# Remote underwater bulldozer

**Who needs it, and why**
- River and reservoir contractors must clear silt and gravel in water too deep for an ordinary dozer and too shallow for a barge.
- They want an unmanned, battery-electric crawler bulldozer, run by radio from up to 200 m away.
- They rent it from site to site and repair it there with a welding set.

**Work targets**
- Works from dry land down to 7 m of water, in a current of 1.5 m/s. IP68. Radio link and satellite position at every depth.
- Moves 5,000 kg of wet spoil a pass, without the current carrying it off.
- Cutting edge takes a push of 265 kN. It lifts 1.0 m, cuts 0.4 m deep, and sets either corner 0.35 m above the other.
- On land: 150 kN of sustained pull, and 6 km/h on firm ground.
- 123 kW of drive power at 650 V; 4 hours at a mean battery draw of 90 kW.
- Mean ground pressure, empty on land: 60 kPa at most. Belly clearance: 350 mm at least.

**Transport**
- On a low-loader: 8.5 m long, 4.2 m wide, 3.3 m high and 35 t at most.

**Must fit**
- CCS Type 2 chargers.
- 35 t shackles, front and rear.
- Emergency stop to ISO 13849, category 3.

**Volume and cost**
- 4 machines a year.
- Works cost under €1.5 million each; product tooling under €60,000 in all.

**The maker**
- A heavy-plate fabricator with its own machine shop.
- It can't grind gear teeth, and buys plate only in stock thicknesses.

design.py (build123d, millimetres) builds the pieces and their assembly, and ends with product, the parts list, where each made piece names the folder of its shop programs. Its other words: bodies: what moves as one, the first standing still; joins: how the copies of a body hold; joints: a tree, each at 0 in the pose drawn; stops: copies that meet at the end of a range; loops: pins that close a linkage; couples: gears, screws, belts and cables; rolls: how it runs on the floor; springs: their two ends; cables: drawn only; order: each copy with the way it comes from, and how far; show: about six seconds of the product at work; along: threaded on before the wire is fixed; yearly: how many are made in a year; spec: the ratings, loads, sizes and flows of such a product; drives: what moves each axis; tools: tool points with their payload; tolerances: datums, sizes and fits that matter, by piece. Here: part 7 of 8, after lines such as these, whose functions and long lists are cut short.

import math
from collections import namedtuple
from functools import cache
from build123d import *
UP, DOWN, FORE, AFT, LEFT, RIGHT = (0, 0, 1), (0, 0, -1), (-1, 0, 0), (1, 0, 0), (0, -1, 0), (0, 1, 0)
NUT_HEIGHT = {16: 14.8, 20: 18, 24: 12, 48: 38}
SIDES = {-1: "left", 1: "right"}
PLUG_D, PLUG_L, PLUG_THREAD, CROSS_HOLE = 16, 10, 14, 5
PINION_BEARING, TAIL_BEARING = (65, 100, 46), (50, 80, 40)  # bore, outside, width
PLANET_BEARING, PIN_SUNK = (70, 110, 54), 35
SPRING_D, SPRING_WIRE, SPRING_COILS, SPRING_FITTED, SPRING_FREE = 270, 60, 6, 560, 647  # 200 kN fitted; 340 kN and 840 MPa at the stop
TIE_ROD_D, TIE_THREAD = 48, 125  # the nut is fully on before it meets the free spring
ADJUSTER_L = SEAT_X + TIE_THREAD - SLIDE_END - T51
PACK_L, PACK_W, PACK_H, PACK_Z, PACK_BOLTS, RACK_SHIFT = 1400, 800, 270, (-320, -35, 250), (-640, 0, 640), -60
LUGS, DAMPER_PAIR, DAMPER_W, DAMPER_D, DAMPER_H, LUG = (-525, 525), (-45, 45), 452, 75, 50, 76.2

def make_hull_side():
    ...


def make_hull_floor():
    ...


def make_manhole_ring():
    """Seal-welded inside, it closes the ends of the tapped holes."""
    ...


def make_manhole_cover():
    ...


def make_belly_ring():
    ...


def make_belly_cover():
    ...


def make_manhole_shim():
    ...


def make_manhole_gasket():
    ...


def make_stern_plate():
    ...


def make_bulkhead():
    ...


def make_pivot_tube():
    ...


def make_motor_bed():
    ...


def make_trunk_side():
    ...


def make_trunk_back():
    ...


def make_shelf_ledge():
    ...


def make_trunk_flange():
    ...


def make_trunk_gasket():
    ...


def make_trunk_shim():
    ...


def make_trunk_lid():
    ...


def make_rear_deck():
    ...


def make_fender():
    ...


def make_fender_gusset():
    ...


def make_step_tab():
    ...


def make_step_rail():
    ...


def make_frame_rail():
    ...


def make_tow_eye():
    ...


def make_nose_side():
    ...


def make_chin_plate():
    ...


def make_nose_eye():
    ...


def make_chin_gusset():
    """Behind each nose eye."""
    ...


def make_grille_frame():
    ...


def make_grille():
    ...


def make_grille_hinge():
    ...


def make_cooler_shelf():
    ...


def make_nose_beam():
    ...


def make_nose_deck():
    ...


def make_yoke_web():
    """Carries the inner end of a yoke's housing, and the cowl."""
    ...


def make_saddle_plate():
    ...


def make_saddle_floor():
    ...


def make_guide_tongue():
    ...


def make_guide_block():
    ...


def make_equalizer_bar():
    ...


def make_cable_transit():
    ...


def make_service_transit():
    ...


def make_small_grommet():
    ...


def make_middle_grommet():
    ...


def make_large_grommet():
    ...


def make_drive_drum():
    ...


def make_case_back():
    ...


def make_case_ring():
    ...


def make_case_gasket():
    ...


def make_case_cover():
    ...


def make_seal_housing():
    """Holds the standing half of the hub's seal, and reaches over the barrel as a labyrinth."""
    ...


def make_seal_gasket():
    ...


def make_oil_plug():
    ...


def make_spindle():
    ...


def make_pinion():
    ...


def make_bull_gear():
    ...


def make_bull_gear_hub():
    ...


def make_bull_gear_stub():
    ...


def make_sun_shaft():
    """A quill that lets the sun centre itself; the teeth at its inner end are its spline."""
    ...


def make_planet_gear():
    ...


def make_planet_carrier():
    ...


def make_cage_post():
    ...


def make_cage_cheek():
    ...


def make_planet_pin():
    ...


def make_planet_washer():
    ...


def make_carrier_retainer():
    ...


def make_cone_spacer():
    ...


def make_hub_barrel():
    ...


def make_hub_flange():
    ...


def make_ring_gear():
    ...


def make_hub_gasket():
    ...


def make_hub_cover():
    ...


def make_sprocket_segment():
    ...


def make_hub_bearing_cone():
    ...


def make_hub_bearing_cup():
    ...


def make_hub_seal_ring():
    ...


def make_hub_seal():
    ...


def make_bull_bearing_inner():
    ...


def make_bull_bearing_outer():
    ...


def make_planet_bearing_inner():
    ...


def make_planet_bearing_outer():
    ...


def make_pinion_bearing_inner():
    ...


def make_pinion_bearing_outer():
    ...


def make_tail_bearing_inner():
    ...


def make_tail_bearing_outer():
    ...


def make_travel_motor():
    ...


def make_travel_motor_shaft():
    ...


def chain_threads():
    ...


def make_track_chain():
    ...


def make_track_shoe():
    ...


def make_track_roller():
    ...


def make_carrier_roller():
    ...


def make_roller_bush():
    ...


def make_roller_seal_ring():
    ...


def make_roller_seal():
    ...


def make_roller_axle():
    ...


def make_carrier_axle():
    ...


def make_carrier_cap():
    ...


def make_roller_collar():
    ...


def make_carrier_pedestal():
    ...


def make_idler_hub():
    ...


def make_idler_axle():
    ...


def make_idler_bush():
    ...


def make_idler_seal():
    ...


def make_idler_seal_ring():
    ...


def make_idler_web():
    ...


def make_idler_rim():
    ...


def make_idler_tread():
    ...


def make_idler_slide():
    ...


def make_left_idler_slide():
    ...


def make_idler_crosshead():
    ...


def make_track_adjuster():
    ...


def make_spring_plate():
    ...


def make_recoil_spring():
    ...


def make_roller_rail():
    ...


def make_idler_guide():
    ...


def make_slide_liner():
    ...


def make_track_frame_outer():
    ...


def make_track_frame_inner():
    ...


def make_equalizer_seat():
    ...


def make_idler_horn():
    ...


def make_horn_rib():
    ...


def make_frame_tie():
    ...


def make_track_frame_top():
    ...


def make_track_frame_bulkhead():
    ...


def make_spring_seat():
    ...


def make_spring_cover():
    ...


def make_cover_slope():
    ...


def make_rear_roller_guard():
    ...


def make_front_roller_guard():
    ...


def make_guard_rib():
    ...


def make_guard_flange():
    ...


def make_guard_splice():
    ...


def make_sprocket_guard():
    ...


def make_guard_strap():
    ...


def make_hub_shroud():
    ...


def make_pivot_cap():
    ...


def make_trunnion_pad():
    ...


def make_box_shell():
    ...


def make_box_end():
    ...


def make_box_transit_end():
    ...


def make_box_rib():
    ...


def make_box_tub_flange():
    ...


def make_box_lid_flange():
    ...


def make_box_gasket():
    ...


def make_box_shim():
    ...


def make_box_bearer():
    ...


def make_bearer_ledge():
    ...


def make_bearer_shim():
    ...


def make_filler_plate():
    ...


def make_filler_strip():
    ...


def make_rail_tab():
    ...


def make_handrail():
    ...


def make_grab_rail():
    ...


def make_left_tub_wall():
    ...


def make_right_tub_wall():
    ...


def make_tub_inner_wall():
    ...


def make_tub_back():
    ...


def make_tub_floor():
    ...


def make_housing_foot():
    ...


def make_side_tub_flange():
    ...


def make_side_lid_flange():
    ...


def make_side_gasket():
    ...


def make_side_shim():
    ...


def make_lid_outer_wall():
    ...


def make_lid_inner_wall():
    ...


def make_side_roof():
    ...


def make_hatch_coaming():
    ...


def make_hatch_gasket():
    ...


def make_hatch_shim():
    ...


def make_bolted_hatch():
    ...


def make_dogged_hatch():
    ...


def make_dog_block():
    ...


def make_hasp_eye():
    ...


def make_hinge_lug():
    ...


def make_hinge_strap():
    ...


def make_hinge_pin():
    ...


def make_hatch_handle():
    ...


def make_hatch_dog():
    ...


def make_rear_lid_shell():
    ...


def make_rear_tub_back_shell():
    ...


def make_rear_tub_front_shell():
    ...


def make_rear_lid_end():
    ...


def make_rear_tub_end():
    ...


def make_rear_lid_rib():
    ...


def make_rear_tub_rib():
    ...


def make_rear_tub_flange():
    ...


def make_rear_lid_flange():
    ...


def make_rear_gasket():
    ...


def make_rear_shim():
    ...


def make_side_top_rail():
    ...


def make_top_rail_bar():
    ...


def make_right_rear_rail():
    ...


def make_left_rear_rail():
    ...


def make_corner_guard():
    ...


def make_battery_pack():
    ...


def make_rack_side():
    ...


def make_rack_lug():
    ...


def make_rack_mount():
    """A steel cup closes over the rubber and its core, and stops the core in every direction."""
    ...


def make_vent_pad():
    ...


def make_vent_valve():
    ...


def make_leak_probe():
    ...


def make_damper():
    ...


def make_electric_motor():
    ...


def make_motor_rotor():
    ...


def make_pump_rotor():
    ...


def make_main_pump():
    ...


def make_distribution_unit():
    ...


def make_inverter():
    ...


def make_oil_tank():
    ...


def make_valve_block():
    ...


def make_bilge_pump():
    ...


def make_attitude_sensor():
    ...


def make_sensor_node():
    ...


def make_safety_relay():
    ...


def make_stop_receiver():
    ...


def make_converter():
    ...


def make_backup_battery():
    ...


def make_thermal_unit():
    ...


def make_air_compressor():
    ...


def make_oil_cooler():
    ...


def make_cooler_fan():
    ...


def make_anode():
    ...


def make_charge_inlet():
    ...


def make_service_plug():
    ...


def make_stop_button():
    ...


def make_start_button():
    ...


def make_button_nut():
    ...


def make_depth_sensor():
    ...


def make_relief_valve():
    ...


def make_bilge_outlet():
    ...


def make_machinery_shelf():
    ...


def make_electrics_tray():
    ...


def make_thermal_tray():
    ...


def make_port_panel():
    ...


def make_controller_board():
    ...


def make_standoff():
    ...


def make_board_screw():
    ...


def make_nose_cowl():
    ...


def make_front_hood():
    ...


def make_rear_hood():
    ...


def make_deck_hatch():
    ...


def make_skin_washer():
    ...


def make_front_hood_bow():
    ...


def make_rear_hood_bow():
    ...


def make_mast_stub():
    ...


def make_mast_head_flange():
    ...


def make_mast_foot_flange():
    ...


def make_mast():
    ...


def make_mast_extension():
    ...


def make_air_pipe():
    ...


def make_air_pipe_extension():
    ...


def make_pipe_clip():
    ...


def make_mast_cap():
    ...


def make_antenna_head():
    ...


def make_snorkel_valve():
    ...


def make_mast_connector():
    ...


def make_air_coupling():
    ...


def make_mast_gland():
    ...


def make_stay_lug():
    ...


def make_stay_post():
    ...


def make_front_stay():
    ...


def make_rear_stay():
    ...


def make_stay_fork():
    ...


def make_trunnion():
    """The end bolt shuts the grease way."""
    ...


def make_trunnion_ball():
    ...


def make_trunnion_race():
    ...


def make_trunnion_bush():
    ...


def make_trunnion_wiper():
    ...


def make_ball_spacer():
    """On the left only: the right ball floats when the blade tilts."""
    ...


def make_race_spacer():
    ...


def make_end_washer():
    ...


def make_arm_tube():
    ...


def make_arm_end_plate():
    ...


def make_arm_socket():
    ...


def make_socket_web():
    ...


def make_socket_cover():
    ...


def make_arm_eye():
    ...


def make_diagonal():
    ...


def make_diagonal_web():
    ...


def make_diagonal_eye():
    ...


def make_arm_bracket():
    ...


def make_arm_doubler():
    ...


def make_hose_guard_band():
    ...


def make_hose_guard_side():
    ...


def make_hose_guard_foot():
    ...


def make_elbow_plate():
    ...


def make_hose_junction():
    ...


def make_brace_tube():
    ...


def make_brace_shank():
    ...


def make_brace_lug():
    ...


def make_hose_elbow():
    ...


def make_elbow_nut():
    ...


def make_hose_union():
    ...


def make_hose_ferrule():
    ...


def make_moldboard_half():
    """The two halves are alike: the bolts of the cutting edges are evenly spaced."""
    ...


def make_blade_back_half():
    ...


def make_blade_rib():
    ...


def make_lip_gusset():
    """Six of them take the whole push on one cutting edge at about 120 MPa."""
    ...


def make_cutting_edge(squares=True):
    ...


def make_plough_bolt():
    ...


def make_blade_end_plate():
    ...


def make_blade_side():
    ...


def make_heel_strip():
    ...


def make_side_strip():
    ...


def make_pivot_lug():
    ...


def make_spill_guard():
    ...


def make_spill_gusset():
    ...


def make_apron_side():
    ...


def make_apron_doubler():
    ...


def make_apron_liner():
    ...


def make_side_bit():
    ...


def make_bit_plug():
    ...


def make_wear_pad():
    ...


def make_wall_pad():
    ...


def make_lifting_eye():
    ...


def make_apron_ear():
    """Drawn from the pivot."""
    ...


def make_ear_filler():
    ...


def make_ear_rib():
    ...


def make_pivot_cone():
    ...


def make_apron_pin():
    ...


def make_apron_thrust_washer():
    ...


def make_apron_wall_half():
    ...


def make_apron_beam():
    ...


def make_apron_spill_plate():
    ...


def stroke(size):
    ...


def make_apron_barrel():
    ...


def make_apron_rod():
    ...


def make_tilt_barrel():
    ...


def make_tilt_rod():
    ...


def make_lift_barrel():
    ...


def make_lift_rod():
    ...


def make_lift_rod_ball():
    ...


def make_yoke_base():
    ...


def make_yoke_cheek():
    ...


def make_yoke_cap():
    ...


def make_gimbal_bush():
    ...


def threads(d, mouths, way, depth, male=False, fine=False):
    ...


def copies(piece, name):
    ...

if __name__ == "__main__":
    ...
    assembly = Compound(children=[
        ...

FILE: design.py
        *copies(make_hull_side(), "Hull side"),  # Hull side
        *copies(make_hull_floor(), "Hull floor"),  # Hull floor
        *copies(make_manhole_ring(), "Manhole ring"),  # Manhole ring
        *copies(make_manhole_cover(), "Manhole cover"),  # Manhole cover
        *copies(make_belly_ring(), "Belly ring"),  # Belly ring
        *copies(make_belly_cover(), "Belly cover"),  # Belly cover
        *copies(make_manhole_shim(), "Manhole shim"),  # Manhole shim
        *copies(make_manhole_gasket(), "Manhole gasket"),  # Manhole gasket
        *copies(make_stern_plate(), "Stern plate"),  # Stern plate
        *copies(make_bulkhead(), "Bulkhead"),  # Bulkhead
        *copies(make_pivot_tube(), "Pivot tube"),  # Pivot tube
        *copies(make_motor_bed(), "Motor bed"),  # Motor bed
        *copies(make_trunk_side(), "Trunk side"),  # Trunk side
        *copies(make_trunk_back(), "Trunk back"),  # Trunk back
        *copies(make_shelf_ledge(), "Shelf ledge"),  # Shelf ledge
        *copies(make_trunk_flange(), "Trunk flange"),  # Trunk flange
        *copies(make_trunk_gasket(), "Trunk gasket"),  # Trunk gasket
        *copies(make_trunk_shim(), "Trunk shim"),  # Trunk shim
        *copies(make_trunk_lid(), "Trunk lid"),  # Trunk lid
        *copies(make_rear_deck(), "Rear deck"),  # Rear deck
        *copies(make_fender(), "Fender"),  # Fender
        *copies(make_fender_gusset(), "Fender gusset"),  # Fender gusset
        *copies(make_step_tab(), "Step tab"),  # Step tab
        *copies(make_step_rail(), "Step rail"),  # Step rail
        *copies(make_frame_rail(), "Frame rail"),  # Frame rail
        *copies(make_tow_eye(), "Tow eye"),  # Tow eye
        *copies(make_nose_side(), "Nose side"),  # Nose side
        *copies(make_chin_plate(), "Chin plate"),  # Chin plate
        *copies(make_nose_eye(), "Nose eye"),  # Nose eye
        *copies(make_chin_gusset(), "Chin gusset"),  # Chin gusset
        *copies(make_grille_frame(), "Grille frame"),  # Grille frame
        *copies(make_grille(), "Grille"),  # Grille
        *copies(make_grille_hinge(), "Grille hinge"),  # Grille hinge
        *copies(make_cooler_shelf(), "Cooler shelf"),  # Cooler shelf
        *copies(make_nose_beam(), "Nose beam"),  # Nose beam
        *copies(make_nose_deck(), "Nose deck"),  # Nose deck
        *copies(make_yoke_web(), "Yoke web"),  # Yoke web
        *copies(make_saddle_plate(), "Saddle plate"),  # Saddle plate
        *copies(make_saddle_floor(), "Saddle floor"),  # Saddle floor
        *copies(make_guide_tongue(), "Guide tongue"),  # Guide tongue
        *copies(make_guide_block(), "Guide block"),  # Guide block
        *copies(make_equalizer_bar(), "Equalizer bar"),  # Equalizer bar
        *copies(make_cable_transit(), "Cable transit"),  # Cable transit
        *copies(make_service_transit(), "Service transit"),  # Service transit
        *copies(make_small_grommet(), "Small grommet"),  # Small grommet
        *copies(make_middle_grommet(), "Middle grommet"),  # Middle grommet
        *copies(make_large_grommet(), "Large grommet"),  # Large grommet
        *copies(make_drive_drum(), "Drive drum"),  # Drive drum
        *copies(make_case_back(), "Case back"),  # Case back
        *copies(make_case_ring(), "Case ring"),  # Case ring
        *copies(make_case_gasket(), "Case gasket"),  # Case gasket
        *copies(make_case_cover(), "Case cover"),  # Case cover
        *copies(make_seal_housing(), "Seal housing"),  # Seal housing
        *copies(make_seal_gasket(), "Seal gasket"),  # Seal gasket
        *copies(make_oil_plug(), "Oil plug"),  # Oil plug
        *copies(make_spindle(), "Spindle"),  # Spindle
        *copies(make_pinion(), "Pinion"),  # Pinion
        *copies(make_bull_gear(), "Bull gear"),  # Bull gear
        *copies(make_bull_gear_hub(), "Bull gear hub"),  # Bull gear hub
        *copies(make_bull_gear_stub(), "Bull gear stub"),  # Bull gear stub
        *copies(make_sun_shaft(), "Sun shaft"),  # Sun shaft
        *copies(make_planet_gear(), "Planet gear"),  # Planet gear
        *copies(make_planet_carrier(), "Planet carrier"),  # Planet carrier
        *copies(make_cage_post(), "Cage post"),  # Cage post
        *copies(make_cage_cheek(), "Cage cheek"),  # Cage cheek
        *copies(make_planet_pin(), "Planet pin"),  # Planet pin
        *copies(make_planet_washer(), "Planet washer"),  # Planet washer
        *copies(make_carrier_retainer(), "Carrier retainer"),  # Carrier retainer
        *copies(make_cone_spacer(), "Cone spacer"),  # Cone spacer
        *copies(make_hub_barrel(), "Hub barrel"),  # Hub barrel
        *copies(make_hub_flange(), "Hub flange"),  # Hub flange
        *copies(make_ring_gear(), "Ring gear"),  # Ring gear
        *copies(make_hub_gasket(), "Hub gasket"),  # Hub gasket
        *copies(make_hub_cover(), "Hub cover"),  # Hub cover
        *copies(make_sprocket_segment(), "Sprocket segment"),  # Sprocket segment
        *copies(make_hub_bearing_cone(), "Hub bearing cone"),  # Hub bearing cone
        *copies(make_hub_bearing_cup(), "Hub bearing cup"),  # Hub bearing cup
        *copies(make_hub_seal(), "Hub seal"),  # Hub seal
        *copies(make_hub_seal_ring(), "Hub seal ring"),  # Hub seal ring
        *copies(make_bull_bearing_inner(), "Bull bearing inner"),  # Bull bearing inner
        *copies(make_bull_bearing_outer(), "Bull bearing outer"),  # Bull bearing outer
        *copies(make_planet_bearing_inner(), "Planet bearing inner"),  # Planet bearing inner
        *copies(make_planet_bearing_outer(), "Planet bearing outer"),  # Planet bearing outer
        *copies(make_pinion_bearing_inner(), "Pinion bearing inner"),  # Pinion bearing inner
        *copies(make_pinion_bearing_outer(), "Pinion bearing outer"),  # Pinion bearing outer
        *copies(make_tail_bearing_inner(), "Tail bearing inner"),  # Tail bearing inner
        *copies(make_tail_bearing_outer(), "Tail bearing outer"),  # Tail bearing outer
        *copies(make_travel_motor(), "Travel motor"),  # Travel motor
        *copies(make_travel_motor_shaft(), "Travel motor shaft"),  # Travel motor shaft
        *copies(make_track_chain(), "Track chain"),  # Track chain
        *copies(make_track_shoe(), "Track shoe"),  # Track shoe
        *copies(make_track_roller(), "Track roller"),  # Track roller
        *copies(make_carrier_roller(), "Carrier roller"),  # Carrier roller
        *copies(make_roller_bush(), "Roller bush"),  # Roller bush
        *copies(make_roller_seal(), "Roller seal"),  # Roller seal
        *copies(make_roller_seal_ring(), "Roller seal ring"),  # Roller seal ring
        *copies(make_roller_axle(), "Roller axle"),  # Roller axle
        *copies(make_carrier_axle(), "Carrier axle"),  # Carrier axle
        *copies(make_carrier_cap(), "Carrier cap"),  # Carrier cap
        *copies(make_roller_collar(), "Roller collar"),  # Roller collar
        *copies(make_carrier_pedestal(), "Carrier pedestal"),  # Carrier pedestal
        *copies(make_idler_hub(), "Idler hub"),  # Idler hub
        *copies(make_idler_axle(), "Idler axle"),  # Idler axle
        *copies(make_idler_bush(), "Idler bush"),  # Idler bush
        *copies(make_idler_seal(), "Idler seal"),  # Idler seal
        *copies(make_idler_seal_ring(), "Idler seal ring"),  # Idler seal ring
        *copies(make_idler_web(), "Idler web"),  # Idler web
        *copies(make_idler_rim(), "Idler rim"),  # Idler rim
        *copies(make_idler_tread(), "Idler tread"),  # Idler tread
        *copies(make_idler_slide(), "Idler slide"),  # Idler slide
        *copies(make_left_idler_slide(), "Left idler slide"),  # Left idler slide
        *copies(make_idler_crosshead(), "Idler crosshead"),  # Idler crosshead
        *copies(make_track_adjuster(), "Track adjuster"),  # Track adjuster
        *copies(make_spring_plate(), "Spring plate"),  # Spring plate
        *copies(make_recoil_spring(), "Recoil spring"),  # Recoil spring
        *copies(make_roller_rail(), "Roller rail"),  # Roller rail
        *copies(make_idler_guide(), "Idler guide"),  # Idler guide
        *copies(make_slide_liner(), "Slide liner"),  # Slide liner
        *copies(make_track_frame_outer(), "Track frame outer"),  # Track frame outer
        *copies(make_track_frame_inner(), "Track frame inner"),  # Track frame inner
        *copies(make_equalizer_seat(), "Equalizer seat"),  # Equalizer seat
        *copies(make_idler_horn(), "Idler horn"),  # Idler horn
        *copies(make_horn_rib(), "Horn rib"),  # Horn rib
        *copies(make_frame_tie(), "Frame tie"),  # Frame tie
        *copies(make_track_frame_top(), "Track frame top"),  # Track frame top
        *copies(make_track_frame_bulkhead(), "Track frame bulkhead"),  # Track frame bulkhead
        *copies(make_spring_seat(), "Spring seat"),  # Spring seat
        *copies(make_spring_cover(), "Spring cover"),  # Spring cover
        *copies(make_cover_slope(), "Cover slope"),  # Cover slope
        *copies(make_rear_roller_guard(), "Rear roller guard"),  # Rear roller guard
        *copies(make_front_roller_guard(), "Front roller guard"),  # Front roller guard
        *copies(make_guard_rib(), "Guard rib"),  # Guard rib
        *copies(make_guard_flange(), "Guard flange"),  # Guard flange
        *copies(make_guard_splice(), "Guard splice"),  # Guard splice
        *copies(make_sprocket_guard(), "Sprocket guard"),  # Sprocket guard
        *copies(make_guard_strap(), "Guard strap"),  # Guard strap
        *copies(make_hub_shroud(), "Hub shroud"),  # Hub shroud
        *copies(make_pivot_cap(), "Pivot cap"),  # Pivot cap
        *copies(make_trunnion_pad(), "Trunnion pad"),  # Trunnion pad
        *copies(make_box_shell(), "Box shell"),  # Box shell
        *copies(make_box_end(), "Box end"),  # Box end
        *copies(make_box_transit_end(), "Box transit end"),  # Box transit end
        *copies(make_box_rib(), "Box rib"),  # Box rib
        *copies(make_box_tub_flange(), "Box tub flange"),  # Box tub flange
        *copies(make_box_lid_flange(), "Box lid flange"),  # Box lid flange
        *copies(make_box_gasket(), "Box gasket"),  # Box gasket
        *copies(make_box_shim(), "Box shim"),  # Box shim
        *copies(make_box_bearer(), "Box bearer"),  # Box bearer
        *copies(make_bearer_ledge(), "Bearer ledge"),  # Bearer ledge
        *copies(make_bearer_shim(), "Bearer shim"),  # Bearer shim
        *copies(make_filler_plate(), "Filler plate"),  # Filler plate
        *copies(make_filler_strip(), "Filler strip"),  # Filler strip
        *copies(make_rail_tab(), "Rail tab"),  # Rail tab
        *copies(make_handrail(), "Handrail"),  # Handrail
        *copies(make_grab_rail(), "Grab rail"),  # Grab rail
        *copies(make_left_tub_wall(), "Left tub wall"),  # Left tub wall
        *copies(make_right_tub_wall(), "Right tub wall"),  # Right tub wall
        *copies(make_tub_inner_wall(), "Tub inner wall"),  # Tub inner wall
        *copies(make_tub_back(), "Tub back"),  # Tub back
        *copies(make_tub_floor(), "Tub floor"),  # Tub floor
        *copies(make_housing_foot(), "Housing foot"),  # Housing foot
        *copies(make_side_tub_flange(), "Side tub flange"),  # Side tub flange
        *copies(make_side_lid_flange(), "Side lid flange"),  # Side lid flange
        *copies(make_side_gasket(), "Side gasket"),  # Side gasket
        *copies(make_side_shim(), "Side shim"),  # Side shim
        *copies(make_lid_outer_wall(), "Lid outer wall"),  # Lid outer wall
        *copies(make_lid_inner_wall(), "Lid inner wall"),  # Lid inner wall
        *copies(make_side_roof(), "Side roof"),  # Side roof
        *copies(make_hatch_coaming(), "Hatch coaming"),  # Hatch coaming
        *copies(make_hatch_gasket(), "Hatch gasket"),  # Hatch gasket
        *copies(make_hatch_shim(), "Hatch shim"),  # Hatch shim
        *copies(make_bolted_hatch(), "Bolted hatch"),  # Bolted hatch
        *copies(make_dogged_hatch(), "Dogged hatch"),  # Dogged hatch
        *copies(make_dog_block(), "Dog block"),  # Dog block
        *copies(make_hasp_eye(), "Hasp eye"),  # Hasp eye
        *copies(make_hinge_lug(), "Hinge lug"),  # Hinge lug
        *copies(make_hinge_strap(), "Hinge strap"),  # Hinge strap
        *copies(make_hinge_pin(), "Hinge pin"),  # Hinge pin
        *copies(make_hatch_handle(), "Hatch handle"),  # Hatch handle
        *copies(make_hatch_dog(), "Hatch dog"),  # Hatch dog
        *copies(make_rear_lid_shell(), "Rear lid shell"),  # Rear lid shell
        *copies(make_rear_tub_back_shell(), "Rear tub back shell"),  # Rear tub back shell
        *copies(make_rear_tub_front_shell(), "Rear tub front shell"),  # Rear tub front shell
        *copies(make_rear_lid_end(), "Rear lid end"),  # Rear lid end
        *copies(make_rear_tub_end(), "Rear tub end"),  # Rear tub end
        *copies(make_rear_lid_rib(), "Rear lid rib"),  # Rear lid rib
        *copies(make_rear_tub_rib(), "Rear tub rib"),  # Rear tub rib
        *copies(make_rear_tub_flange(), "Rear tub flange"),  # Rear tub flange
        *copies(make_rear_lid_flange(), "Rear lid flange"),  # Rear lid flange
        *copies(make_rear_gasket(), "Rear gasket"),  # Rear gasket
        *copies(make_rear_shim(), "Rear shim"),  # Rear shim
        *copies(make_side_top_rail(), "Side top rail"),  # Side top rail
        *copies(make_top_rail_bar(), "Top rail bar"),  # Top rail bar
        *copies(make_right_rear_rail(), "Right rear rail"),  # Right rear rail
        *copies(make_left_rear_rail(), "Left rear rail"),  # Left rear rail
        *copies(make_corner_guard(), "Corner guard"),  # Corner guard
        *copies(make_battery_pack(), "Battery pack"),  # Battery pack
        *copies(make_rack_side(), "Rack side"),  # Rack side
        *copies(make_rack_lug(), "Rack lug"),  # Rack lug
        *copies(make_rack_mount(), "Rack mount"),  # Rack mount
        *copies(make_vent_pad(), "Vent pad"),  # Vent pad
        *copies(make_vent_valve(), "Vent valve"),  # Vent valve
        *copies(make_leak_probe(), "Leak probe"),  # Leak probe
        *copies(make_damper(), "Damper"),  # Damper
        *copies(make_electric_motor(), "Electric motor"),  # Electric motor
        *copies(make_motor_rotor(), "Motor rotor"),  # Motor rotor
        *copies(make_pump_rotor(), "Pump rotor"),  # Pump rotor
        *copies(make_main_pump(), "Main pump"),  # Main pump
        *copies(make_distribution_unit(), "Distribution unit"),  # Distribution unit
        *copies(make_inverter(), "Inverter"),  # Inverter
        *copies(make_oil_tank(), "Oil tank"),  # Oil tank
        *copies(make_valve_block(), "Valve block"),  # Valve block
        *copies(make_bilge_pump(), "Bilge pump"),  # Bilge pump
        *copies(make_attitude_sensor(), "Attitude sensor"),  # Attitude sensor
        *copies(make_sensor_node(), "Sensor node"),  # Sensor node
        *copies(make_safety_relay(), "Safety relay"),  # Safety relay

        *copies(make_stop_receiver(), "Stop receiver"),  # Stop receiver
        *copies(make_converter(), "Converter"),  # Converter
        *copies(make_backup_battery(), "Backup battery"),  # Backup battery
        *copies(make_thermal_unit(), "Thermal unit"),  # Thermal unit
        *copies(make_air_compressor(), "Air compressor"),  # Air compressor
        *copies(make_oil_cooler(), "Oil cooler"),  # Oil cooler
        *copies(make_cooler_fan(), "Cooler fan"),  # Cooler fan
        *copies(make_anode(), "Anode"),  # Anode
        *copies(make_charge_inlet(), "Charge inlet"),  # Charge inlet
        *copies(make_service_plug(), "Service plug"),  # Service plug
        *copies(make_stop_button(), "Stop button"),  # Stop button
        *copies(make_start_button(), "Start button"),  # Start button
        *copies(make_button_nut(), "Button nut"),  # Button nut
        *copies(make_depth_sensor(), "Depth sensor"),  # Depth sensor
        *copies(make_relief_valve(), "Relief valve"),  # Relief valve
        *copies(make_bilge_outlet(), "Bilge outlet"),  # Bilge outlet
        *copies(make_machinery_shelf(), "Machinery shelf"),  # Machinery shelf
        *copies(make_electrics_tray(), "Electrics tray"),  # Electrics tray
        *copies(make_thermal_tray(), "Thermal tray"),  # Thermal tray
        *copies(make_port_panel(), "Port panel"),  # Port panel
        *copies(make_controller_board(), "Controller board"),  # Controller board
        *copies(make_standoff(), "Standoff"),  # Standoff
        *copies(make_board_screw(), "Board screw"),  # Board screw
        *copies(make_nose_cowl(), "Nose cowl"),  # Nose cowl
        *copies(make_front_hood(), "Front hood"),  # Front hood
        *copies(make_rear_hood(), "Rear hood"),  # Rear hood
        *copies(make_deck_hatch(), "Deck hatch"),  # Deck hatch
        *copies(make_skin_washer(), "Skin washer"),  # Skin washer
        *copies(make_front_hood_bow(), "Front hood bow"),  # Front hood bow
        *copies(make_rear_hood_bow(), "Rear hood bow"),  # Rear hood bow
        *copies(make_mast_stub(), "Mast stub"),  # Mast stub
        *copies(make_mast_head_flange(), "Mast head flange"),  # Mast head flange
        *copies(make_mast_foot_flange(), "Mast foot flange"),  # Mast foot flange
        *copies(make_mast(), "Mast"),  # Mast
        *copies(make_mast_extension(), "Mast extension"),  # Mast extension
        *copies(make_air_pipe(), "Air pipe"),  # Air pipe
        *copies(make_air_pipe_extension(), "Air pipe extension"),  # Air pipe extension
        *copies(make_pipe_clip(), "Pipe clip"),  # Pipe clip
        *copies(make_mast_cap(), "Mast cap"),  # Mast cap
        *copies(make_antenna_head(), "Antenna head"),  # Antenna head
        *copies(make_snorkel_valve(), "Snorkel valve"),  # Snorkel valve
        *copies(make_mast_connector(), "Mast connector"),  # Mast connector
        *copies(make_air_coupling(), "Air coupling"),  # Air coupling
        *copies(make_mast_gland(), "Mast gland"),  # Mast gland
        *copies(make_stay_lug(), "Stay lug"),  # Stay lug
        *copies(make_stay_post(), "Stay post"),  # Stay post
        *copies(make_front_stay(), "Front stay"),  # Front stay
        *copies(make_rear_stay(), "Rear stay"),  # Rear stay
        *copies(make_stay_fork(), "Stay fork"),  # Stay fork
        *copies(make_trunnion(), "Trunnion"),  # Trunnion
        *copies(make_trunnion_ball(), "Trunnion ball"),  # Trunnion ball
        *copies(make_trunnion_race(), "Trunnion race"),  # Trunnion race
        *copies(make_trunnion_bush(), "Trunnion bush"),  # Trunnion bush
        *copies(make_trunnion_wiper(), "Trunnion wiper"),  # Trunnion wiper
        *copies(make_ball_spacer(), "Ball spacer"),  # Ball spacer
        *copies(make_race_spacer(), "Race spacer"),  # Race spacer
        *copies(make_end_washer(), "End washer"),  # End washer
        *copies(make_arm_tube(), "Arm tube"),  # Arm tube
        *copies(make_arm_end_plate(), "Arm end plate"),  # Arm end plate
        *copies(make_arm_socket(), "Arm socket"),  # Arm socket
        *copies(make_socket_web(), "Socket web"),  # Socket web
        *copies(make_socket_cover(), "Socket cover"),  # Socket cover
        *copies(make_arm_eye(), "Arm eye"),  # Arm eye
        *copies(make_diagonal(), "Diagonal"),  # Diagonal
        *copies(make_diagonal_web(), "Diagonal web"),  # Diagonal web
        *copies(make_diagonal_eye(), "Diagonal eye"),  # Diagonal eye
        *copies(make_arm_bracket(), "Arm bracket"),  # Arm bracket
        *copies(make_arm_doubler(), "Arm doubler"),  # Arm doubler
        *copies(make_hose_guard_band(), "Hose guard band"),  # Hose guard band
        *copies(make_hose_guard_side(), "Hose guard side"),  # Hose guard side
        *copies(make_hose_guard_foot(), "Hose guard foot"),  # Hose guard foot
        *copies(make_elbow_plate(), "Elbow plate"),  # Elbow plate
        *copies(make_hose_junction(), "Hose junction"),  # Hose junction
        *copies(make_brace_tube(), "Brace tube"),  # Brace tube
        *copies(make_brace_shank(), "Brace shank"),  # Brace shank
        *copies(make_brace_lug(), "Brace lug"),  # Brace lug
        *copies(make_hose_elbow(), "Hose elbow"),  # Hose elbow
        *copies(make_elbow_nut(), "Elbow nut"),  # Elbow nut
        *copies(make_hose_union(), "Hose union"),  # Hose union
        *copies(make_hose_ferrule(), "Hose ferrule"),  # Hose ferrule
        *copies(make_moldboard_half(), "Moldboard half"),  # Moldboard half
        *copies(make_blade_back_half(), "Blade back half"),  # Blade back half
        *copies(make_blade_rib(), "Blade rib"),  # Blade rib
        *copies(make_lip_gusset(), "Lip gusset"),  # Lip gusset
        *copies(make_cutting_edge(), "Cutting edge"),  # Cutting edge
        *copies(make_plough_bolt(), "Plough bolt"),  # Plough bolt
        *copies(make_blade_end_plate(), "Blade end plate"),  # Blade end plate
        *copies(make_blade_side(), "Blade side"),  # Blade side
        *copies(make_heel_strip(), "Heel strip"),  # Heel strip
        *copies(make_side_strip(), "Side strip"),  # Side strip
        *copies(make_pivot_lug(), "Pivot lug"),  # Pivot lug
        *copies(make_spill_guard(), "Spill guard"),  # Spill guard
        *copies(make_spill_gusset(), "Spill gusset"),  # Spill gusset
        *copies(make_apron_side(), "Apron side"),  # Apron side
        *copies(make_apron_doubler(), "Apron doubler"),  # Apron doubler
        *copies(make_apron_liner(), "Apron liner"),  # Apron liner
        *copies(make_side_bit(), "Side bit"),  # Side bit
        *copies(make_bit_plug(), "Bit plug"),  # Bit plug
        *copies(make_wear_pad(), "Wear pad"),  # Wear pad
        *copies(make_wall_pad(), "Wall pad"),  # Wall pad
        *copies(make_lifting_eye(), "Lifting eye"),  # Lifting eye
        *copies(make_apron_ear(), "Apron ear"),  # Apron ear
        *copies(make_ear_filler(), "Ear filler"),  # Ear filler
        *copies(make_ear_rib(), "Ear rib"),  # Ear rib
        *copies(make_pivot_cone(), "Pivot cone"),  # Pivot cone
        *copies(make_apron_pin(), "Apron pin"),  # Apron pin
        *copies(make_apron_thrust_washer(), "Apron thrust washer"),  # Apron thrust washer
        *copies(make_apron_wall_half(), "Apron wall half"),  # Apron wall half
        *copies(make_apron_beam(), "Apron beam"),  # Apron beam
        *copies(make_apron_spill_plate(), "Apron spill plate"),  # Apron spill plate
        *copies(make_apron_barrel(), "Apron barrel"),  # Apron barrel
        *copies(make_apron_rod(), "Apron rod"),  # Apron rod
        *copies(make_tilt_barrel(), "Tilt barrel"),  # Tilt barrel
        *copies(make_tilt_rod(), "Tilt rod"),  # Tilt rod
        *copies(make_lift_barrel(), "Lift barrel"),  # Lift barrel
        *copies(make_lift_rod(), "Lift rod"),  # Lift rod
        *copies(make_lift_rod_ball(), "Lift rod ball"),  # Lift rod ball
        *copies(make_yoke_base(), "Yoke base"),  # Yoke base
        *copies(make_yoke_cheek(), "Yoke cheek"),  # Yoke cheek
        *copies(make_yoke_cap(), "Yoke cap"),  # Yoke cap
        *copies(make_gimbal_bush(), "Gimbal bush"),  # Gimbal bush
    ])

STEEL, MILD, ALLOY, WEAR = "structural steel S355", "mild steel S235", "alloy steel 42CrMo4", "wear steel 450 HB"  # the alloy steel comes quenched and tempered
STAINLESS, BRONZE, RUBBER = "stainless steel 316", "phosphor bronze", "rubber NBR"
GEAR_STEEL = "case-hardening steel 16MnCr5"
FIBRE = "card"  # nitrile-bound aramid fibre jointing
YELLOW, BLACK = "#d9ab1c paint", "#181b24 paint"
HUB_BEARING, TRUNNION_BEARING = "taper roller bearing 32036, 180 x 280 x 64", "sealed spherical plain bearing GEH 100, 100 x 160 x 85"
BULL_BEARING = "two-row roller bearing NNC 4922 C3, 110 x 150 x 40"
HUB_SEAL, ROLLER_SEAL = "floating face seal 284 x 320 x 38, 3 bar", "floating face seal 83 x 100 x 22, 3 bar"  # each is two lapped rings of chilled iron and two rubber cones
IDLER_SEAL = "floating face seal 103 x 120 x 22, 3 bar"
MAIN_MOTOR, MAIN_PUMP = "permanent-magnet motor 650 V 123 kW 2000 rpm, liquid cooled, with resolver and SAE D pad", "tandem variable piston pump 2 x 112 cm3, 450 bar, power-limited, SAE D splined shaft"
TRAVEL_MOTOR = "two-speed hydraulic piston motor 200/112 cm3, 450 bar, self-shifting, with spring-applied wet disc brake, speed pickup, sealed SAE D pad and splined shaft"
COOLER = "finned cupronickel cooler for air or sea water, oil 45 kW and coolant 20 kW, with a fan 650 for 4 m3/s on a hydraulic gear motor of 8 cm3"


def roller_bearing(size):
    return f"two-row roller bearing NNF {5000 + size[0] // 5}, {size[0]} x {size[1]} x {size[2]}"


def cylinder_name(size, ends):
    return f"hydraulic cylinder {size[0]}/{size[1]} x {stroke(size)}, {ends}, stroke sensor, for sea water, 250 bar"


def pose(lift, tilt, apron, travel, seconds):
    """lift is how far the lift rods are drawn in: 38 for each degree of the arms."""
    return {"move": {"left lift rod": -lift, "tilt": tilt, "apron": apron, "roll": travel}, "seconds": seconds}


product = {
    "name": "Underwater electric bulldozer",
    "yearly": 4,
    "pieces": {
        "Bolt M10x25": {"bought": "ISO4017 M10x25", "finish": "stainless steel"},
        "Bolt M12x20": {"bought": "ISO4017 M12x20", "finish": "stainless steel"},
        "Bolt M12x25": {"bought": "ISO4017 M12x25", "finish": "stainless steel"},
        "Bolt M12x30": {"bought": "ISO4017 M12x30", "finish": "stainless steel"},
        "Bolt M12x45": {"bought": "ISO4017 M12x45", "finish": "stainless steel"},
        "Bolt M16x35": {"bought": "ISO4017 M16x35", "finish": YELLOW},
        "Bolt M16x40": {"bought": "ISO4017 M16x40", "finish": YELLOW},
        "Bolt M16x60": {"bought": "ISO4017 M16x60", "finish": YELLOW},
        "Bolt M16x120": {"bought": "ISO4017 M16x120", "finish": YELLOW},
        "Bolt M16x200": {"bought": "ISO4017 M16x200", "finish": YELLOW},
        "Bolt M20x45": {"bought": "ISO4017 M20x45", "finish": YELLOW},
        "Bolt M20x50": {"bought": "ISO4017 M20x50", "finish": YELLOW},
        "Bolt M20x60": {"bought": "ISO4017 M20x60", "finish": YELLOW},
        "Bolt M20x70": {"bought": "ISO4017 M20x70", "finish": YELLOW},
        "Bolt M20x80": {"bought": "ISO4017 M20x80", "finish": YELLOW},
        "Bolt M20x100": {"bought": "ISO4017 M20x100", "finish": YELLOW},
        "Bolt M24x70": {"bought": "ISO4017 M24x70", "finish": YELLOW},
        "Washer M24": {"bought": "ISO7089 M24", "finish": YELLOW},
        "Nut M16": {"bought": "ISO4032 M16", "finish": "stainless steel"},
        "Nut M20": {"bought": "ISO4032 M20", "finish": YELLOW},
        "Nut M48": {"bought": "prevailing-torque hexagon nut M48, class 10", "material": "steel", "finish": "dark grey paint", "grams": 980, "threads": threads(TIE_ROD_D, [(0, 0, 0)], UP, NUT_HEIGHT[TIE_ROD_D])},
        "Grease nipple": {"bought": "button-head grease nipple DIN3404 M16x1.5, stainless", "material": STAINLESS, "finish": "stainless steel", "grams": 25, "threads": threads(PLUG_D, [(0, 0, 0)], DOWN, 7, male=True, fine=True)},
        "Socket plug": {"bought": "taper plug DIN906 M16x1.5, stainless, hexagon socket 8", "material": STAINLESS, "finish": "stainless steel", "grams": 13, "threads": threads(PLUG_D, [(0, 0, 0)], DOWN, PLUG_L, male=True, fine=True)},
        "Dowel": {"bought": "ISO2338 16x60"},
        "Bonded seal M20": {"bought": "bonded seal M20, 20.7 x 28 x 1.5, nitrile, 400 bar", "material": "stainless steel 316", "finish": "stainless steel", "grams": 3},
        "Bonded seal M24": {"bought": "bonded seal M24, 24.7 x 32 x 2, nitrile, 400 bar", "material": "stainless steel 316", "finish": "stainless steel", "grams": 4},
        "Pin": {"folder": "pin", "material": ALLOY, "finish": YELLOW},
        "Pin flag": {"folder": "pin_flag", "material": STEEL, "finish": YELLOW},
        "Pin lug": {"folder": "pin_lug", "material": STEEL, "finish": YELLOW},
        "Eye boss": {"folder": "eye_boss", "material": STEEL, "finish": YELLOW},
        "Eye bush": {"folder": "eye_bush", "material": BRONZE, "finish": "bronze"},
        "Eye wiper": {"bought": "pin wiper lip seal 60 x 68 x 4", "material": RUBBER, "finish": "black rubber", "grams": 8},
        "Equalizer pin": {"folder": "equalizer_pin", "material": ALLOY, "finish": YELLOW},
        "Equalizer pin flag": {"folder": "equalizer_pin_flag", "material": STEEL, "finish": YELLOW},
        "Equalizer boss": {"folder": "equalizer_boss", "material": STEEL, "finish": YELLOW},
        "Equalizer bush": {"folder": "equalizer_bush", "material": BRONZE, "finish": "bronze"},
        "Equalizer wiper": {"bought": "pin wiper lip seal 90 x 98 x 4", "material": RUBBER, "finish": "black rubber", "grams": 12},
        "Swivel stub": {"folder": "swivel_stub", "material": STEEL, "finish": YELLOW},
        "Swivel housing": {"folder": "swivel_housing", "material": STEEL, "finish": YELLOW},
        "Swivel bush": {"folder": "swivel_bush", "material": BRONZE, "finish": "bronze"},
        "Swivel retainer": {"folder": "swivel_retainer", "material": STEEL, "finish": YELLOW},
        "Swivel wiper": {"bought": "pin wiper lip seal 120 x 128 x 4", "material": RUBBER, "finish": "black rubber", "grams": 16},
        "Pivot stub": {"folder": "pivot_stub", "material": STEEL, "finish": YELLOW},
        "Pivot housing": {"folder": "pivot_housing", "material": STEEL, "finish": YELLOW},
        "Pivot bush": {"folder": "pivot_bush", "material": BRONZE, "finish": "bronze"},
        "Pivot seal": {"bought": "axial face seal 183 x 195 x 10", "material": RUBBER, "finish": "black rubber", "grams": 45},
        "Pivot retainer": {"folder": "pivot_retainer", "material": STEEL, "finish": YELLOW},
        "Wall boss": {"folder": "wall_boss", "material": STEEL, "finish": YELLOW},
        "Hull side": {"folder": "hull_side", "material": STEEL, "finish": YELLOW},
        "Hull floor": {"folder": "hull_floor", "material": STEEL, "finish": YELLOW},
        "Manhole ring": {"folder": "manhole_ring", "material": STEEL, "finish": YELLOW},
        "Manhole cover": {"folder": "manhole_cover", "material": STEEL, "finish": YELLOW},
        "Belly ring": {"folder": "belly_ring", "material": STEEL, "finish": YELLOW},
        "Belly cover": {"folder": "belly_cover", "material": WEAR, "finish": YELLOW},
        "Manhole shim": {"folder": "manhole_shim", "material": STEEL, "finish": BLACK},
        "Manhole gasket": {"folder": "manhole_gasket", "material": RUBBER, "finish": "black rubber"},
        "Stern plate": {"folder": "stern_plate", "material": STEEL, "finish": YELLOW},
        "Bulkhead": {"folder": "bulkhead", "material": STEEL, "finish": YELLOW},
        "Pivot tube": {"folder": "pivot_tube", "material": STEEL, "finish": YELLOW},
        "Motor bed": {"folder": "motor_bed", "material": STEEL, "finish": YELLOW},
        "Trunk side": {"folder": "trunk_side", "material": STEEL, "finish": YELLOW},
        "Trunk back": {"folder": "trunk_back", "material": STEEL, "finish": YELLOW},
        "Shelf ledge": {"folder": "shelf_ledge", "material": STEEL, "finish": YELLOW},
        "Trunk flange": {"folder": "trunk_flange", "material": STEEL, "finish": YELLOW},
        "Trunk gasket": {"folder": "trunk_gasket", "material": RUBBER, "finish": "black rubber"},
        "Trunk shim": {"folder": "trunk_shim", "material": STEEL, "finish": BLACK},
        "Trunk lid": {"folder": "trunk_lid", "material": STEEL, "finish": YELLOW},
        "Rear deck": {"folder": "rear_deck", "material": STEEL, "finish": YELLOW},
        "Fender": {"folder": "fender", "material": STEEL, "finish": YELLOW},
        "Fender gusset": {"folder": "fender_gusset", "material": STEEL, "finish": YELLOW},
        "Step tab": {"folder": "step_tab", "material": STEEL, "finish": YELLOW},
        "Step rail": {"folder": "step_rail", "material": MILD, "finish": YELLOW},
        "Frame rail": {"folder": "frame_rail", "material": STEEL, "finish": YELLOW},
        "Tow eye": {"folder": "tow_eye", "material": STEEL, "finish": YELLOW},
        "Nose side": {"folder": "nose_side", "material": STEEL, "finish": YELLOW},
        "Chin plate": {"folder": "chin_plate", "material": STEEL, "finish": YELLOW},
        "Nose eye": {"folder": "nose_eye", "material": STEEL, "finish": YELLOW},
        "Chin gusset": {"folder": "chin_gusset", "material": STEEL, "finish": YELLOW},
        "Grille frame": {"folder": "grille_frame", "material": STEEL, "finish": YELLOW},
        "Grille": {"folder": "grille", "material": STEEL, "finish": YELLOW},
        "Grille hinge": {"bought": "weld-on hinge 70, steel, with a stainless pin", "material": "steel", "finish": YELLOW, "grams": 520},
        "Cooler shelf": {"folder": "cooler_shelf", "material": STEEL, "finish": YELLOW},
        "Nose beam": {"folder": "nose_beam", "material": STEEL, "finish": YELLOW},
        "Nose deck": {"folder": "nose_deck", "material": STEEL, "finish": YELLOW},
        "Yoke web": {"folder": "yoke_web", "material": STEEL, "finish": YELLOW},
        "Saddle plate": {"folder": "saddle_plate", "material": STEEL, "finish": YELLOW},
        "Saddle floor": {"folder": "saddle_floor", "material": STEEL, "finish": YELLOW},
        "Guide tongue": {"folder": "guide_tongue", "material": STEEL, "finish": YELLOW},
        "Guide block": {"folder": "guide_block", "material": WEAR, "finish": YELLOW},
        "Equalizer bar": {"folder": "equalizer_bar", "material": WEAR, "finish": YELLOW},
        "Cable transit": {"bought": "round expanding cable transit 100, five ways for 8 to 20, 2.5 bar", "material": RUBBER, "finish": "black rubber", "grams": 450},
        "Service transit": {"bought": "round expanding cable transit 100, three ways for 8 to 20, 2.5 bar", "material": RUBBER, "finish": "black rubber", "grams": 470},
        "Small grommet": {"bought": "rubber grommet for a hole of 25 in plate of 16 to 19", "material": RUBBER, "finish": "black rubber"},
        "Middle grommet": {"bought": "rubber grommet for a hole of 64 in plate of 25", "material": RUBBER, "finish": "black rubber"},
        "Large grommet": {"bought": "rubber grommet for a hole of 110 in plate of 25", "material": RUBBER, "finish": "black rubber"},
        "Drive drum": {"folder": "drive_drum", "material": STEEL, "finish": YELLOW},
        "Case back": {"folder": "case_back", "material": STEEL, "finish": YELLOW},
        "Case ring": {"folder": "case_ring", "material": STEEL, "finish": YELLOW},
        "Case gasket": {"folder": "case_gasket", "material": FIBRE, "finish": "card"},
        "Case cover": {"folder": "case_cover", "material": STEEL, "finish": YELLOW},
        "Seal housing": {"folder": "seal_housing", "material": STEEL, "finish": YELLOW},
        "Seal gasket": {"folder": "seal_gasket", "material": FIBRE, "finish": "card"},
        "Oil plug": {"bought": "screw plug DIN910 M24x1.5, steel, hexagon head 22", "material": "steel", "finish": YELLOW, "grams": 95, "threads": threads(24, [(0, 0, 0)], DOWN, 14, male=True, fine=True)},
        "Spindle": {"folder": "spindle", "material": ALLOY, "finish": "blackened steel"},
        "Pinion": {"folder": "pinion", "material": GEAR_STEEL, "finish": "steel"},
        "Bull gear": {"folder": "bull_gear", "material": ALLOY, "finish": "steel"},
        "Bull gear hub": {"folder": "bull_gear_hub", "material": ALLOY, "finish": "steel"},
        "Bull gear stub": {"folder": "bull_gear_stub", "material": ALLOY, "finish": "steel"},
        "Sun shaft": {"folder": "sun_shaft", "material": GEAR_STEEL, "finish": "steel"},
        "Planet gear": {"folder": "planet_gear", "material": GEAR_STEEL, "finish": "steel"},
        "Planet carrier": {"folder": "planet_carrier", "material": ALLOY, "finish": "steel"},
        "Cage post": {"folder": "cage_post", "material": STEEL, "finish": "steel"},
        "Cage cheek": {"folder": "cage_cheek", "material": STEEL, "finish": "steel"},
        "Planet pin": {"folder": "planet_pin", "material": ALLOY, "finish": "steel"},
        "Planet washer": {"folder": "planet_washer", "material": STEEL, "finish": "steel"},
        "Carrier retainer": {"folder": "carrier_retainer", "material": ALLOY, "finish": "steel"},
        "Cone spacer": {"folder": "cone_spacer", "material": ALLOY, "finish": "steel"},
        "Hub barrel": {"folder": "hub_barrel", "material": STEEL, "finish": YELLOW},
        "Hub flange": {"folder": "hub_flange", "material": STEEL, "finish": YELLOW},
        "Ring gear": {"folder": "ring_gear", "material": ALLOY, "finish": YELLOW},
        "Hub gasket": {"folder": "hub_gasket", "material": FIBRE, "finish": "card"},
        "Hub cover": {"folder": "hub_cover", "material": STEEL, "finish": YELLOW},
        "Sprocket segment": {"folder": "sprocket_segment", "material": WEAR, "finish": YELLOW},
        "Hub bearing cone": {"bought": HUB_BEARING, "material": "bearing steel 100Cr6", "finish": "ground steel", "grams": 9400},
        "Hub bearing cup": {"bought": HUB_BEARING, "material": "bearing steel 100Cr6", "finish": "ground steel", "grams": 4700},
        "Hub seal": {"bought": HUB_SEAL, "material": RUBBER, "finish": "black rubber", "grams": 130},
        "Hub seal ring": {"bought": HUB_SEAL, "material": "cast iron", "finish": "ground steel", "grams": 1400},
        "Bull bearing inner": {"bought": BULL_BEARING, "material": "bearing steel 100Cr6", "finish": "ground steel", "grams": 1200},
        "Bull bearing outer": {"bought": BULL_BEARING, "material": "bearing steel 100Cr6", "finish": "ground steel", "grams": 900},
        "Planet bearing inner": {"bought": roller_bearing(PLANET_BEARING), "material": "bearing steel 100Cr6", "finish": "ground steel", "grams": 1100},
        "Planet bearing outer": {"bought": roller_bearing(PLANET_BEARING), "material": "bearing steel 100Cr6", "finish": "ground steel", "grams": 750},
        "Pinion bearing inner": {"bought": roller_bearing(PINION_BEARING), "material": "bearing steel 100Cr6", "finish": "ground steel", "grams": 750},
        "Pinion bearing outer": {"bought": roller_bearing(PINION_BEARING), "material": "bearing steel 100Cr6", "finish": "ground steel", "grams": 550},
        "Tail bearing inner": {"bought": roller_bearing(TAIL_BEARING), "material": "bearing steel 100Cr6", "finish": "ground steel", "grams": 440},
        "Tail bearing outer": {"bought": roller_bearing(TAIL_BEARING), "material": "bearing steel 100Cr6", "finish": "ground steel", "grams": 320},
        "Travel motor": {"bought": TRAVEL_MOTOR, "material": "cast iron", "finish": "dark grey paint", "grams": 78000},
        "Travel motor shaft": {"bought": TRAVEL_MOTOR, "material": "steel", "finish": "steel", "grams": 17000},
        "Track chain": {"bought": "sealed and lubricated track chain, pitch 216, 44 links, with M20 track nuts", "material": "steel", "finish": YELLOW, "grams": 790000, "threads": chain_threads()},
        "Track shoe": {"folder": "track_shoe", "material": ALLOY, "finish": YELLOW},
        "Track roller": {"folder": "track_roller", "material": "steel C45", "finish": YELLOW},
        "Carrier roller": {"folder": "carrier_roller", "material": "steel C45", "finish": YELLOW},
        "Roller bush": {"folder": "roller_bush", "material": BRONZE, "finish": "bronze"},
        "Roller seal": {"bought": ROLLER_SEAL, "material": RUBBER, "finish": "black rubber", "grams": 12},
        "Roller seal ring": {"bought": ROLLER_SEAL, "material": "cast iron", "finish": "ground steel", "grams": 100},
        "Roller axle": {"folder": "roller_axle", "material": ALLOY, "finish": "blackened steel"},
        "Carrier axle": {"folder": "carrier_axle", "material": ALLOY, "finish": YELLOW},
        "Carrier cap": {"folder": "carrier_cap", "material": STEEL, "finish": YELLOW},
        "Roller collar": {"folder": "roller_collar", "material": STEEL, "finish": YELLOW},
        "Carrier pedestal": {"folder": "carrier_pedestal", "material": WEAR, "finish": YELLOW},
        "Idler hub": {"folder": "idler_hub", "material": STEEL, "finish": YELLOW},
        "Idler axle": {"folder": "idler_axle", "material": ALLOY, "finish": "blackened steel"},
        "Idler bush": {"folder": "idler_bush", "material": BRONZE, "finish": "bronze"},
        "Idler seal": {"bought": IDLER_SEAL, "material": RUBBER, "finish": "black rubber", "grams": 15},
        "Idler seal ring": {"bought": IDLER_SEAL, "material": "cast iron", "finish": "ground steel", "grams": 125},
        "Idler web": {"folder": "idler_web", "material": STEEL, "finish": YELLOW},
        "Idler rim": {"folder": "idler_rim", "material": WEAR, "finish": YELLOW},
        "Idler tread": {"folder": "idler_tread", "material": WEAR, "finish": YELLOW},
        "Idler slide": {"folder": "idler_slide", "material": STEEL, "finish": YELLOW},
        "Left idler slide": {"folder": "left_idler_slide", "material": STEEL, "finish": YELLOW},
        "Idler crosshead": {"folder": "idler_crosshead", "material": ALLOY, "finish": YELLOW},
        "Track adjuster": {"bought": "grease track adjuster 80, with grease valve, spring seat, stop tube and tie rod", "material": "steel", "finish": "dark grey paint", "grams": 42000, "threads": threads(24, [(0, 0, 0)], DOWN, 32, male=True) + threads(TIE_ROD_D, [(0, 0, ADJUSTER_L)], DOWN, TIE_THREAD + 10, male=True)},
        "Spring plate": {"folder": "spring_plate", "material": STEEL, "finish": YELLOW},
        "Recoil spring": {"bought": f"track recoil spring {SPRING_WIRE} x {SPRING_D} x {SPRING_FREE}, {SPRING_COILS} active coils, hot-coiled and preset, ends ground", "material": "spring steel", "finish": "black paint", "grams": 110000},
        "Roller rail": {"folder": "roller_rail", "material": STEEL, "finish": YELLOW},
        "Idler guide": {"folder": "idler_guide", "material": STEEL, "finish": YELLOW},
        "Slide liner": {"folder": "slide_liner", "material": STEEL, "finish": YELLOW},
        "Track frame outer": {"folder": "track_frame_outer", "material": STEEL, "finish": YELLOW},
        "Track frame inner": {"folder": "track_frame_inner", "material": STEEL, "finish": YELLOW},
        "Equalizer seat": {"folder": "equalizer_seat", "material": STEEL, "finish": YELLOW},
        "Idler horn": {"folder": "idler_horn", "material": STEEL, "finish": YELLOW},
        "Horn rib": {"folder": "horn_rib", "material": STEEL, "finish": YELLOW},
        "Frame tie": {"folder": "frame_tie", "material": STEEL, "finish": YELLOW},
        "Track frame top": {"folder": "track_frame_top", "material": STEEL, "finish": YELLOW},
        "Track frame bulkhead": {"folder": "track_frame_bulkhead", "material": STEEL, "finish": YELLOW},
        "Spring seat": {"folder": "spring_seat", "material": STEEL, "finish": YELLOW},
        "Spring cover": {"folder": "spring_cover", "material": STEEL, "finish": YELLOW},
        "Cover slope": {"folder": "cover_slope", "material": STEEL, "finish": YELLOW},
        "Rear roller guard": {"folder": "rear_roller_guard", "material": STEEL, "finish": YELLOW},
        "Front roller guard": {"folder": "front_roller_guard", "material": STEEL, "finish": YELLOW},
        "Guard rib": {"folder": "guard_rib", "material": STEEL, "finish": YELLOW},
        "Guard flange": {"folder": "guard_flange", "material": STEEL, "finish": YELLOW},
        "Guard splice": {"folder": "guard_splice", "material": STEEL, "finish": YELLOW},
        "Sprocket guard": {"folder": "sprocket_guard", "material": STEEL, "finish": YELLOW},
        "Guard strap": {"folder": "guard_strap", "material": STEEL, "finish": YELLOW},
        "Hub shroud": {"folder": "hub_shroud", "material": STEEL, "finish": YELLOW},
        "Pivot cap": {"folder": "pivot_cap", "material": STEEL, "finish": YELLOW},
        "Trunnion pad": {"folder": "trunnion_pad", "material": STEEL, "finish": YELLOW},
        "Box shell": {"folder": "box_shell", "material": STEEL, "finish": BLACK},
        "Box end": {"folder": "box_end", "material": STEEL, "finish": BLACK},
        "Box transit end": {"folder": "box_transit_end", "material": STEEL, "finish": BLACK},
        "Box rib": {"folder": "box_rib", "material": STEEL, "finish": BLACK},
        "Box tub flange": {"folder": "box_tub_flange", "material": STEEL, "finish": BLACK},
        "Box lid flange": {"folder": "box_lid_flange", "material": STEEL, "finish": BLACK},
        "Box gasket": {"folder": "box_gasket", "material": RUBBER, "finish": "black rubber"},
        "Box shim": {"folder": "box_shim", "material": STEEL, "finish": BLACK},
        "Box bearer": {"folder": "box_bearer", "material": STEEL, "finish": BLACK},
        "Bearer ledge": {"folder": "bearer_ledge", "material": STEEL, "finish": YELLOW},
        "Bearer shim": {"folder": "bearer_shim", "material": STEEL, "finish": BLACK},
        "Filler plate": {"folder": "filler_plate", "material": STEEL, "finish": BLACK},
        "Filler strip": {"folder": "filler_strip", "material": STEEL, "finish": BLACK},
        "Rail tab": {"folder": "rail_tab", "material": STEEL, "finish": YELLOW},
        "Handrail": {"folder": "handrail", "material": MILD, "finish": YELLOW},
        "Grab rail": {"folder": "grab_rail", "material": MILD, "finish": YELLOW},
        "Left tub wall": {"folder": "left_tub_wall", "material": STEEL, "finish": YELLOW},
        "Right tub wall": {"folder": "right_tub_wall", "material": STEEL, "finish": YELLOW},
        "Tub inner wall": {"folder": "tub_inner_wall", "material": STEEL, "finish": YELLOW},
        "Tub back": {"folder": "tub_back", "material": STEEL, "finish": YELLOW},
        "Tub floor": {"folder": "tub_floor", "material": STEEL, "finish": YELLOW},
        "Housing foot": {"folder": "housing_foot", "material": STEEL, "finish": YELLOW},
        "Side tub flange": {"folder": "side_tub_flange", "material": STEEL, "finish": YELLOW},
        "Side lid flange": {"folder": "side_lid_flange", "material": STEEL, "finish": YELLOW},
        "Side gasket": {"folder": "side_gasket", "material": RUBBER, "finish": "black rubber"},
        "Side shim": {"folder": "side_shim", "material": STEEL, "finish": BLACK},
        "Lid outer wall": {"folder": "lid_outer_wall", "material": STEEL, "finish": YELLOW},
        "Lid inner wall": {"folder": "lid_inner_wall", "material": STEEL, "finish": YELLOW},
        "Side roof": {"folder": "side_roof", "material": STEEL, "finish": YELLOW},
        "Hatch coaming": {"folder": "hatch_coaming", "material": STEEL, "finish": YELLOW},
        "Hatch gasket": {"folder": "hatch_gasket", "material": RUBBER, "finish": "black rubber"},
        "Hatch shim": {"folder": "hatch_shim", "material": STEEL, "finish": BLACK},
        "Bolted hatch": {"folder": "bolted_hatch", "material": STEEL, "finish": YELLOW},
        "Dogged hatch": {"folder": "dogged_hatch", "material": STEEL, "finish": YELLOW},
        "Dog block": {"folder": "dog_block", "material": STEEL, "finish": YELLOW},
        "Hasp eye": {"folder": "hasp_eye", "material": STEEL, "finish": YELLOW},
        "Hinge lug": {"folder": "hinge_lug", "material": STEEL, "finish": YELLOW},
        "Hinge strap": {"folder": "hinge_strap", "material": STEEL, "finish": YELLOW},
        "Hinge pin": {"bought": "parallel pin 16 m6 x 120, stainless 316", "material": STAINLESS, "finish": "stainless steel", "grams": 190},
        "Hatch handle": {"folder": "hatch_handle", "material": MILD, "finish": YELLOW},
        "Hatch dog": {"bought": "cross-handle screw M12 x 75, stainless 316", "material": "stainless steel 316", "finish": "stainless steel", "grams": 420, "threads": threads(12, [(0, 0, 0)], DOWN, 75, male=True)},
        "Rear lid shell": {"folder": "rear_lid_shell", "material": STEEL, "finish": YELLOW},
        "Rear tub back shell": {"folder": "rear_tub_back_shell", "material": STEEL, "finish": YELLOW},
        "Rear tub front shell": {"folder": "rear_tub_front_shell", "material": STEEL, "finish": YELLOW},
        "Rear lid end": {"folder": "rear_lid_end", "material": STEEL, "finish": YELLOW},
        "Rear tub end": {"folder": "rear_tub_end", "material": STEEL, "finish": YELLOW},
        "Rear lid rib": {"folder": "rear_lid_rib", "material": STEEL, "finish": YELLOW},
        "Rear tub rib": {"folder": "rear_tub_rib", "material": STEEL, "finish": YELLOW},
        "Rear tub flange": {"folder": "rear_tub_flange", "material": STEEL, "finish": YELLOW},
        "Rear lid flange": {"folder": "rear_lid_flange", "material": STEEL, "finish": YELLOW},
        "Rear gasket": {"folder": "rear_gasket", "material": RUBBER, "finish": "black rubber"},
        "Rear shim": {"folder": "rear_shim", "material": STEEL, "finish": BLACK},
        "Side top rail": {"folder": "side_top_rail", "material": STEEL, "finish": YELLOW},
        "Top rail bar": {"folder": "top_rail_bar", "material": MILD, "finish": YELLOW},
        "Right rear rail": {"folder": "right_rear_rail", "material": STEEL, "finish": YELLOW},
        "Left rear rail": {"folder": "left_rear_rail", "material": STEEL, "finish": YELLOW},
        "Corner guard": {"folder": "corner_guard", "material": STEEL, "finish": YELLOW},
        "Battery pack": {"bought": "lithium-ion pack 650 V 75 kWh, liquid cooled, with management, protection, thermistors, fuse and contactors", "material": "aluminium", "finish": "grey paint", "grams": 520000, "threads": [t for s in SIDES for t in threads(16, [(x, s * PACK_W / 2, 0) for x in PACK_BOLTS], (0, -s, 0), 30)]},
        "Rack side": {"folder": "rack_side", "material": STEEL, "finish": "green paint"},
        "Rack lug": {"folder": "rack_lug", "material": STEEL, "finish": "green paint"},
        "Rack mount": {"bought": "captive cup mount 64 x 50 M12 for 250 kg, steel stops at 4 mm each way, 20 kN", "material": "steel", "finish": "zinc steel", "grams": 650, "threads": threads(12, [(0, 0, 0)], DOWN, 24, male=True) + threads(12, [(0, 0, DAMPER_H)], DOWN, 16)},
        "Vent pad": {"folder": "vent_pad", "material": STEEL, "finish": YELLOW},
        "Vent valve": {"bought": "submersible battery relief valve DN 65, opens outward at 0.2 bar, with its face O-ring and a leak-test port", "material": STAINLESS, "finish": "stainless steel", "grams": 2900},
        "Leak probe": {"bought": "water leak probe 24 V 0.5 W, switching output", "material": "PP", "finish": "black plastic", "grams": 90},
        "Damper": {"bought": "rubber buffer mount 75 x 50 M12, stud 37 mm and tapped hole", "material": "rubber NR bonded to steel", "finish": "black rubber", "grams": 480, "threads": threads(12, [(0, 0, 0)], DOWN, 37, male=True) + threads(12, [(0, 0, DAMPER_H)], DOWN, 16)},
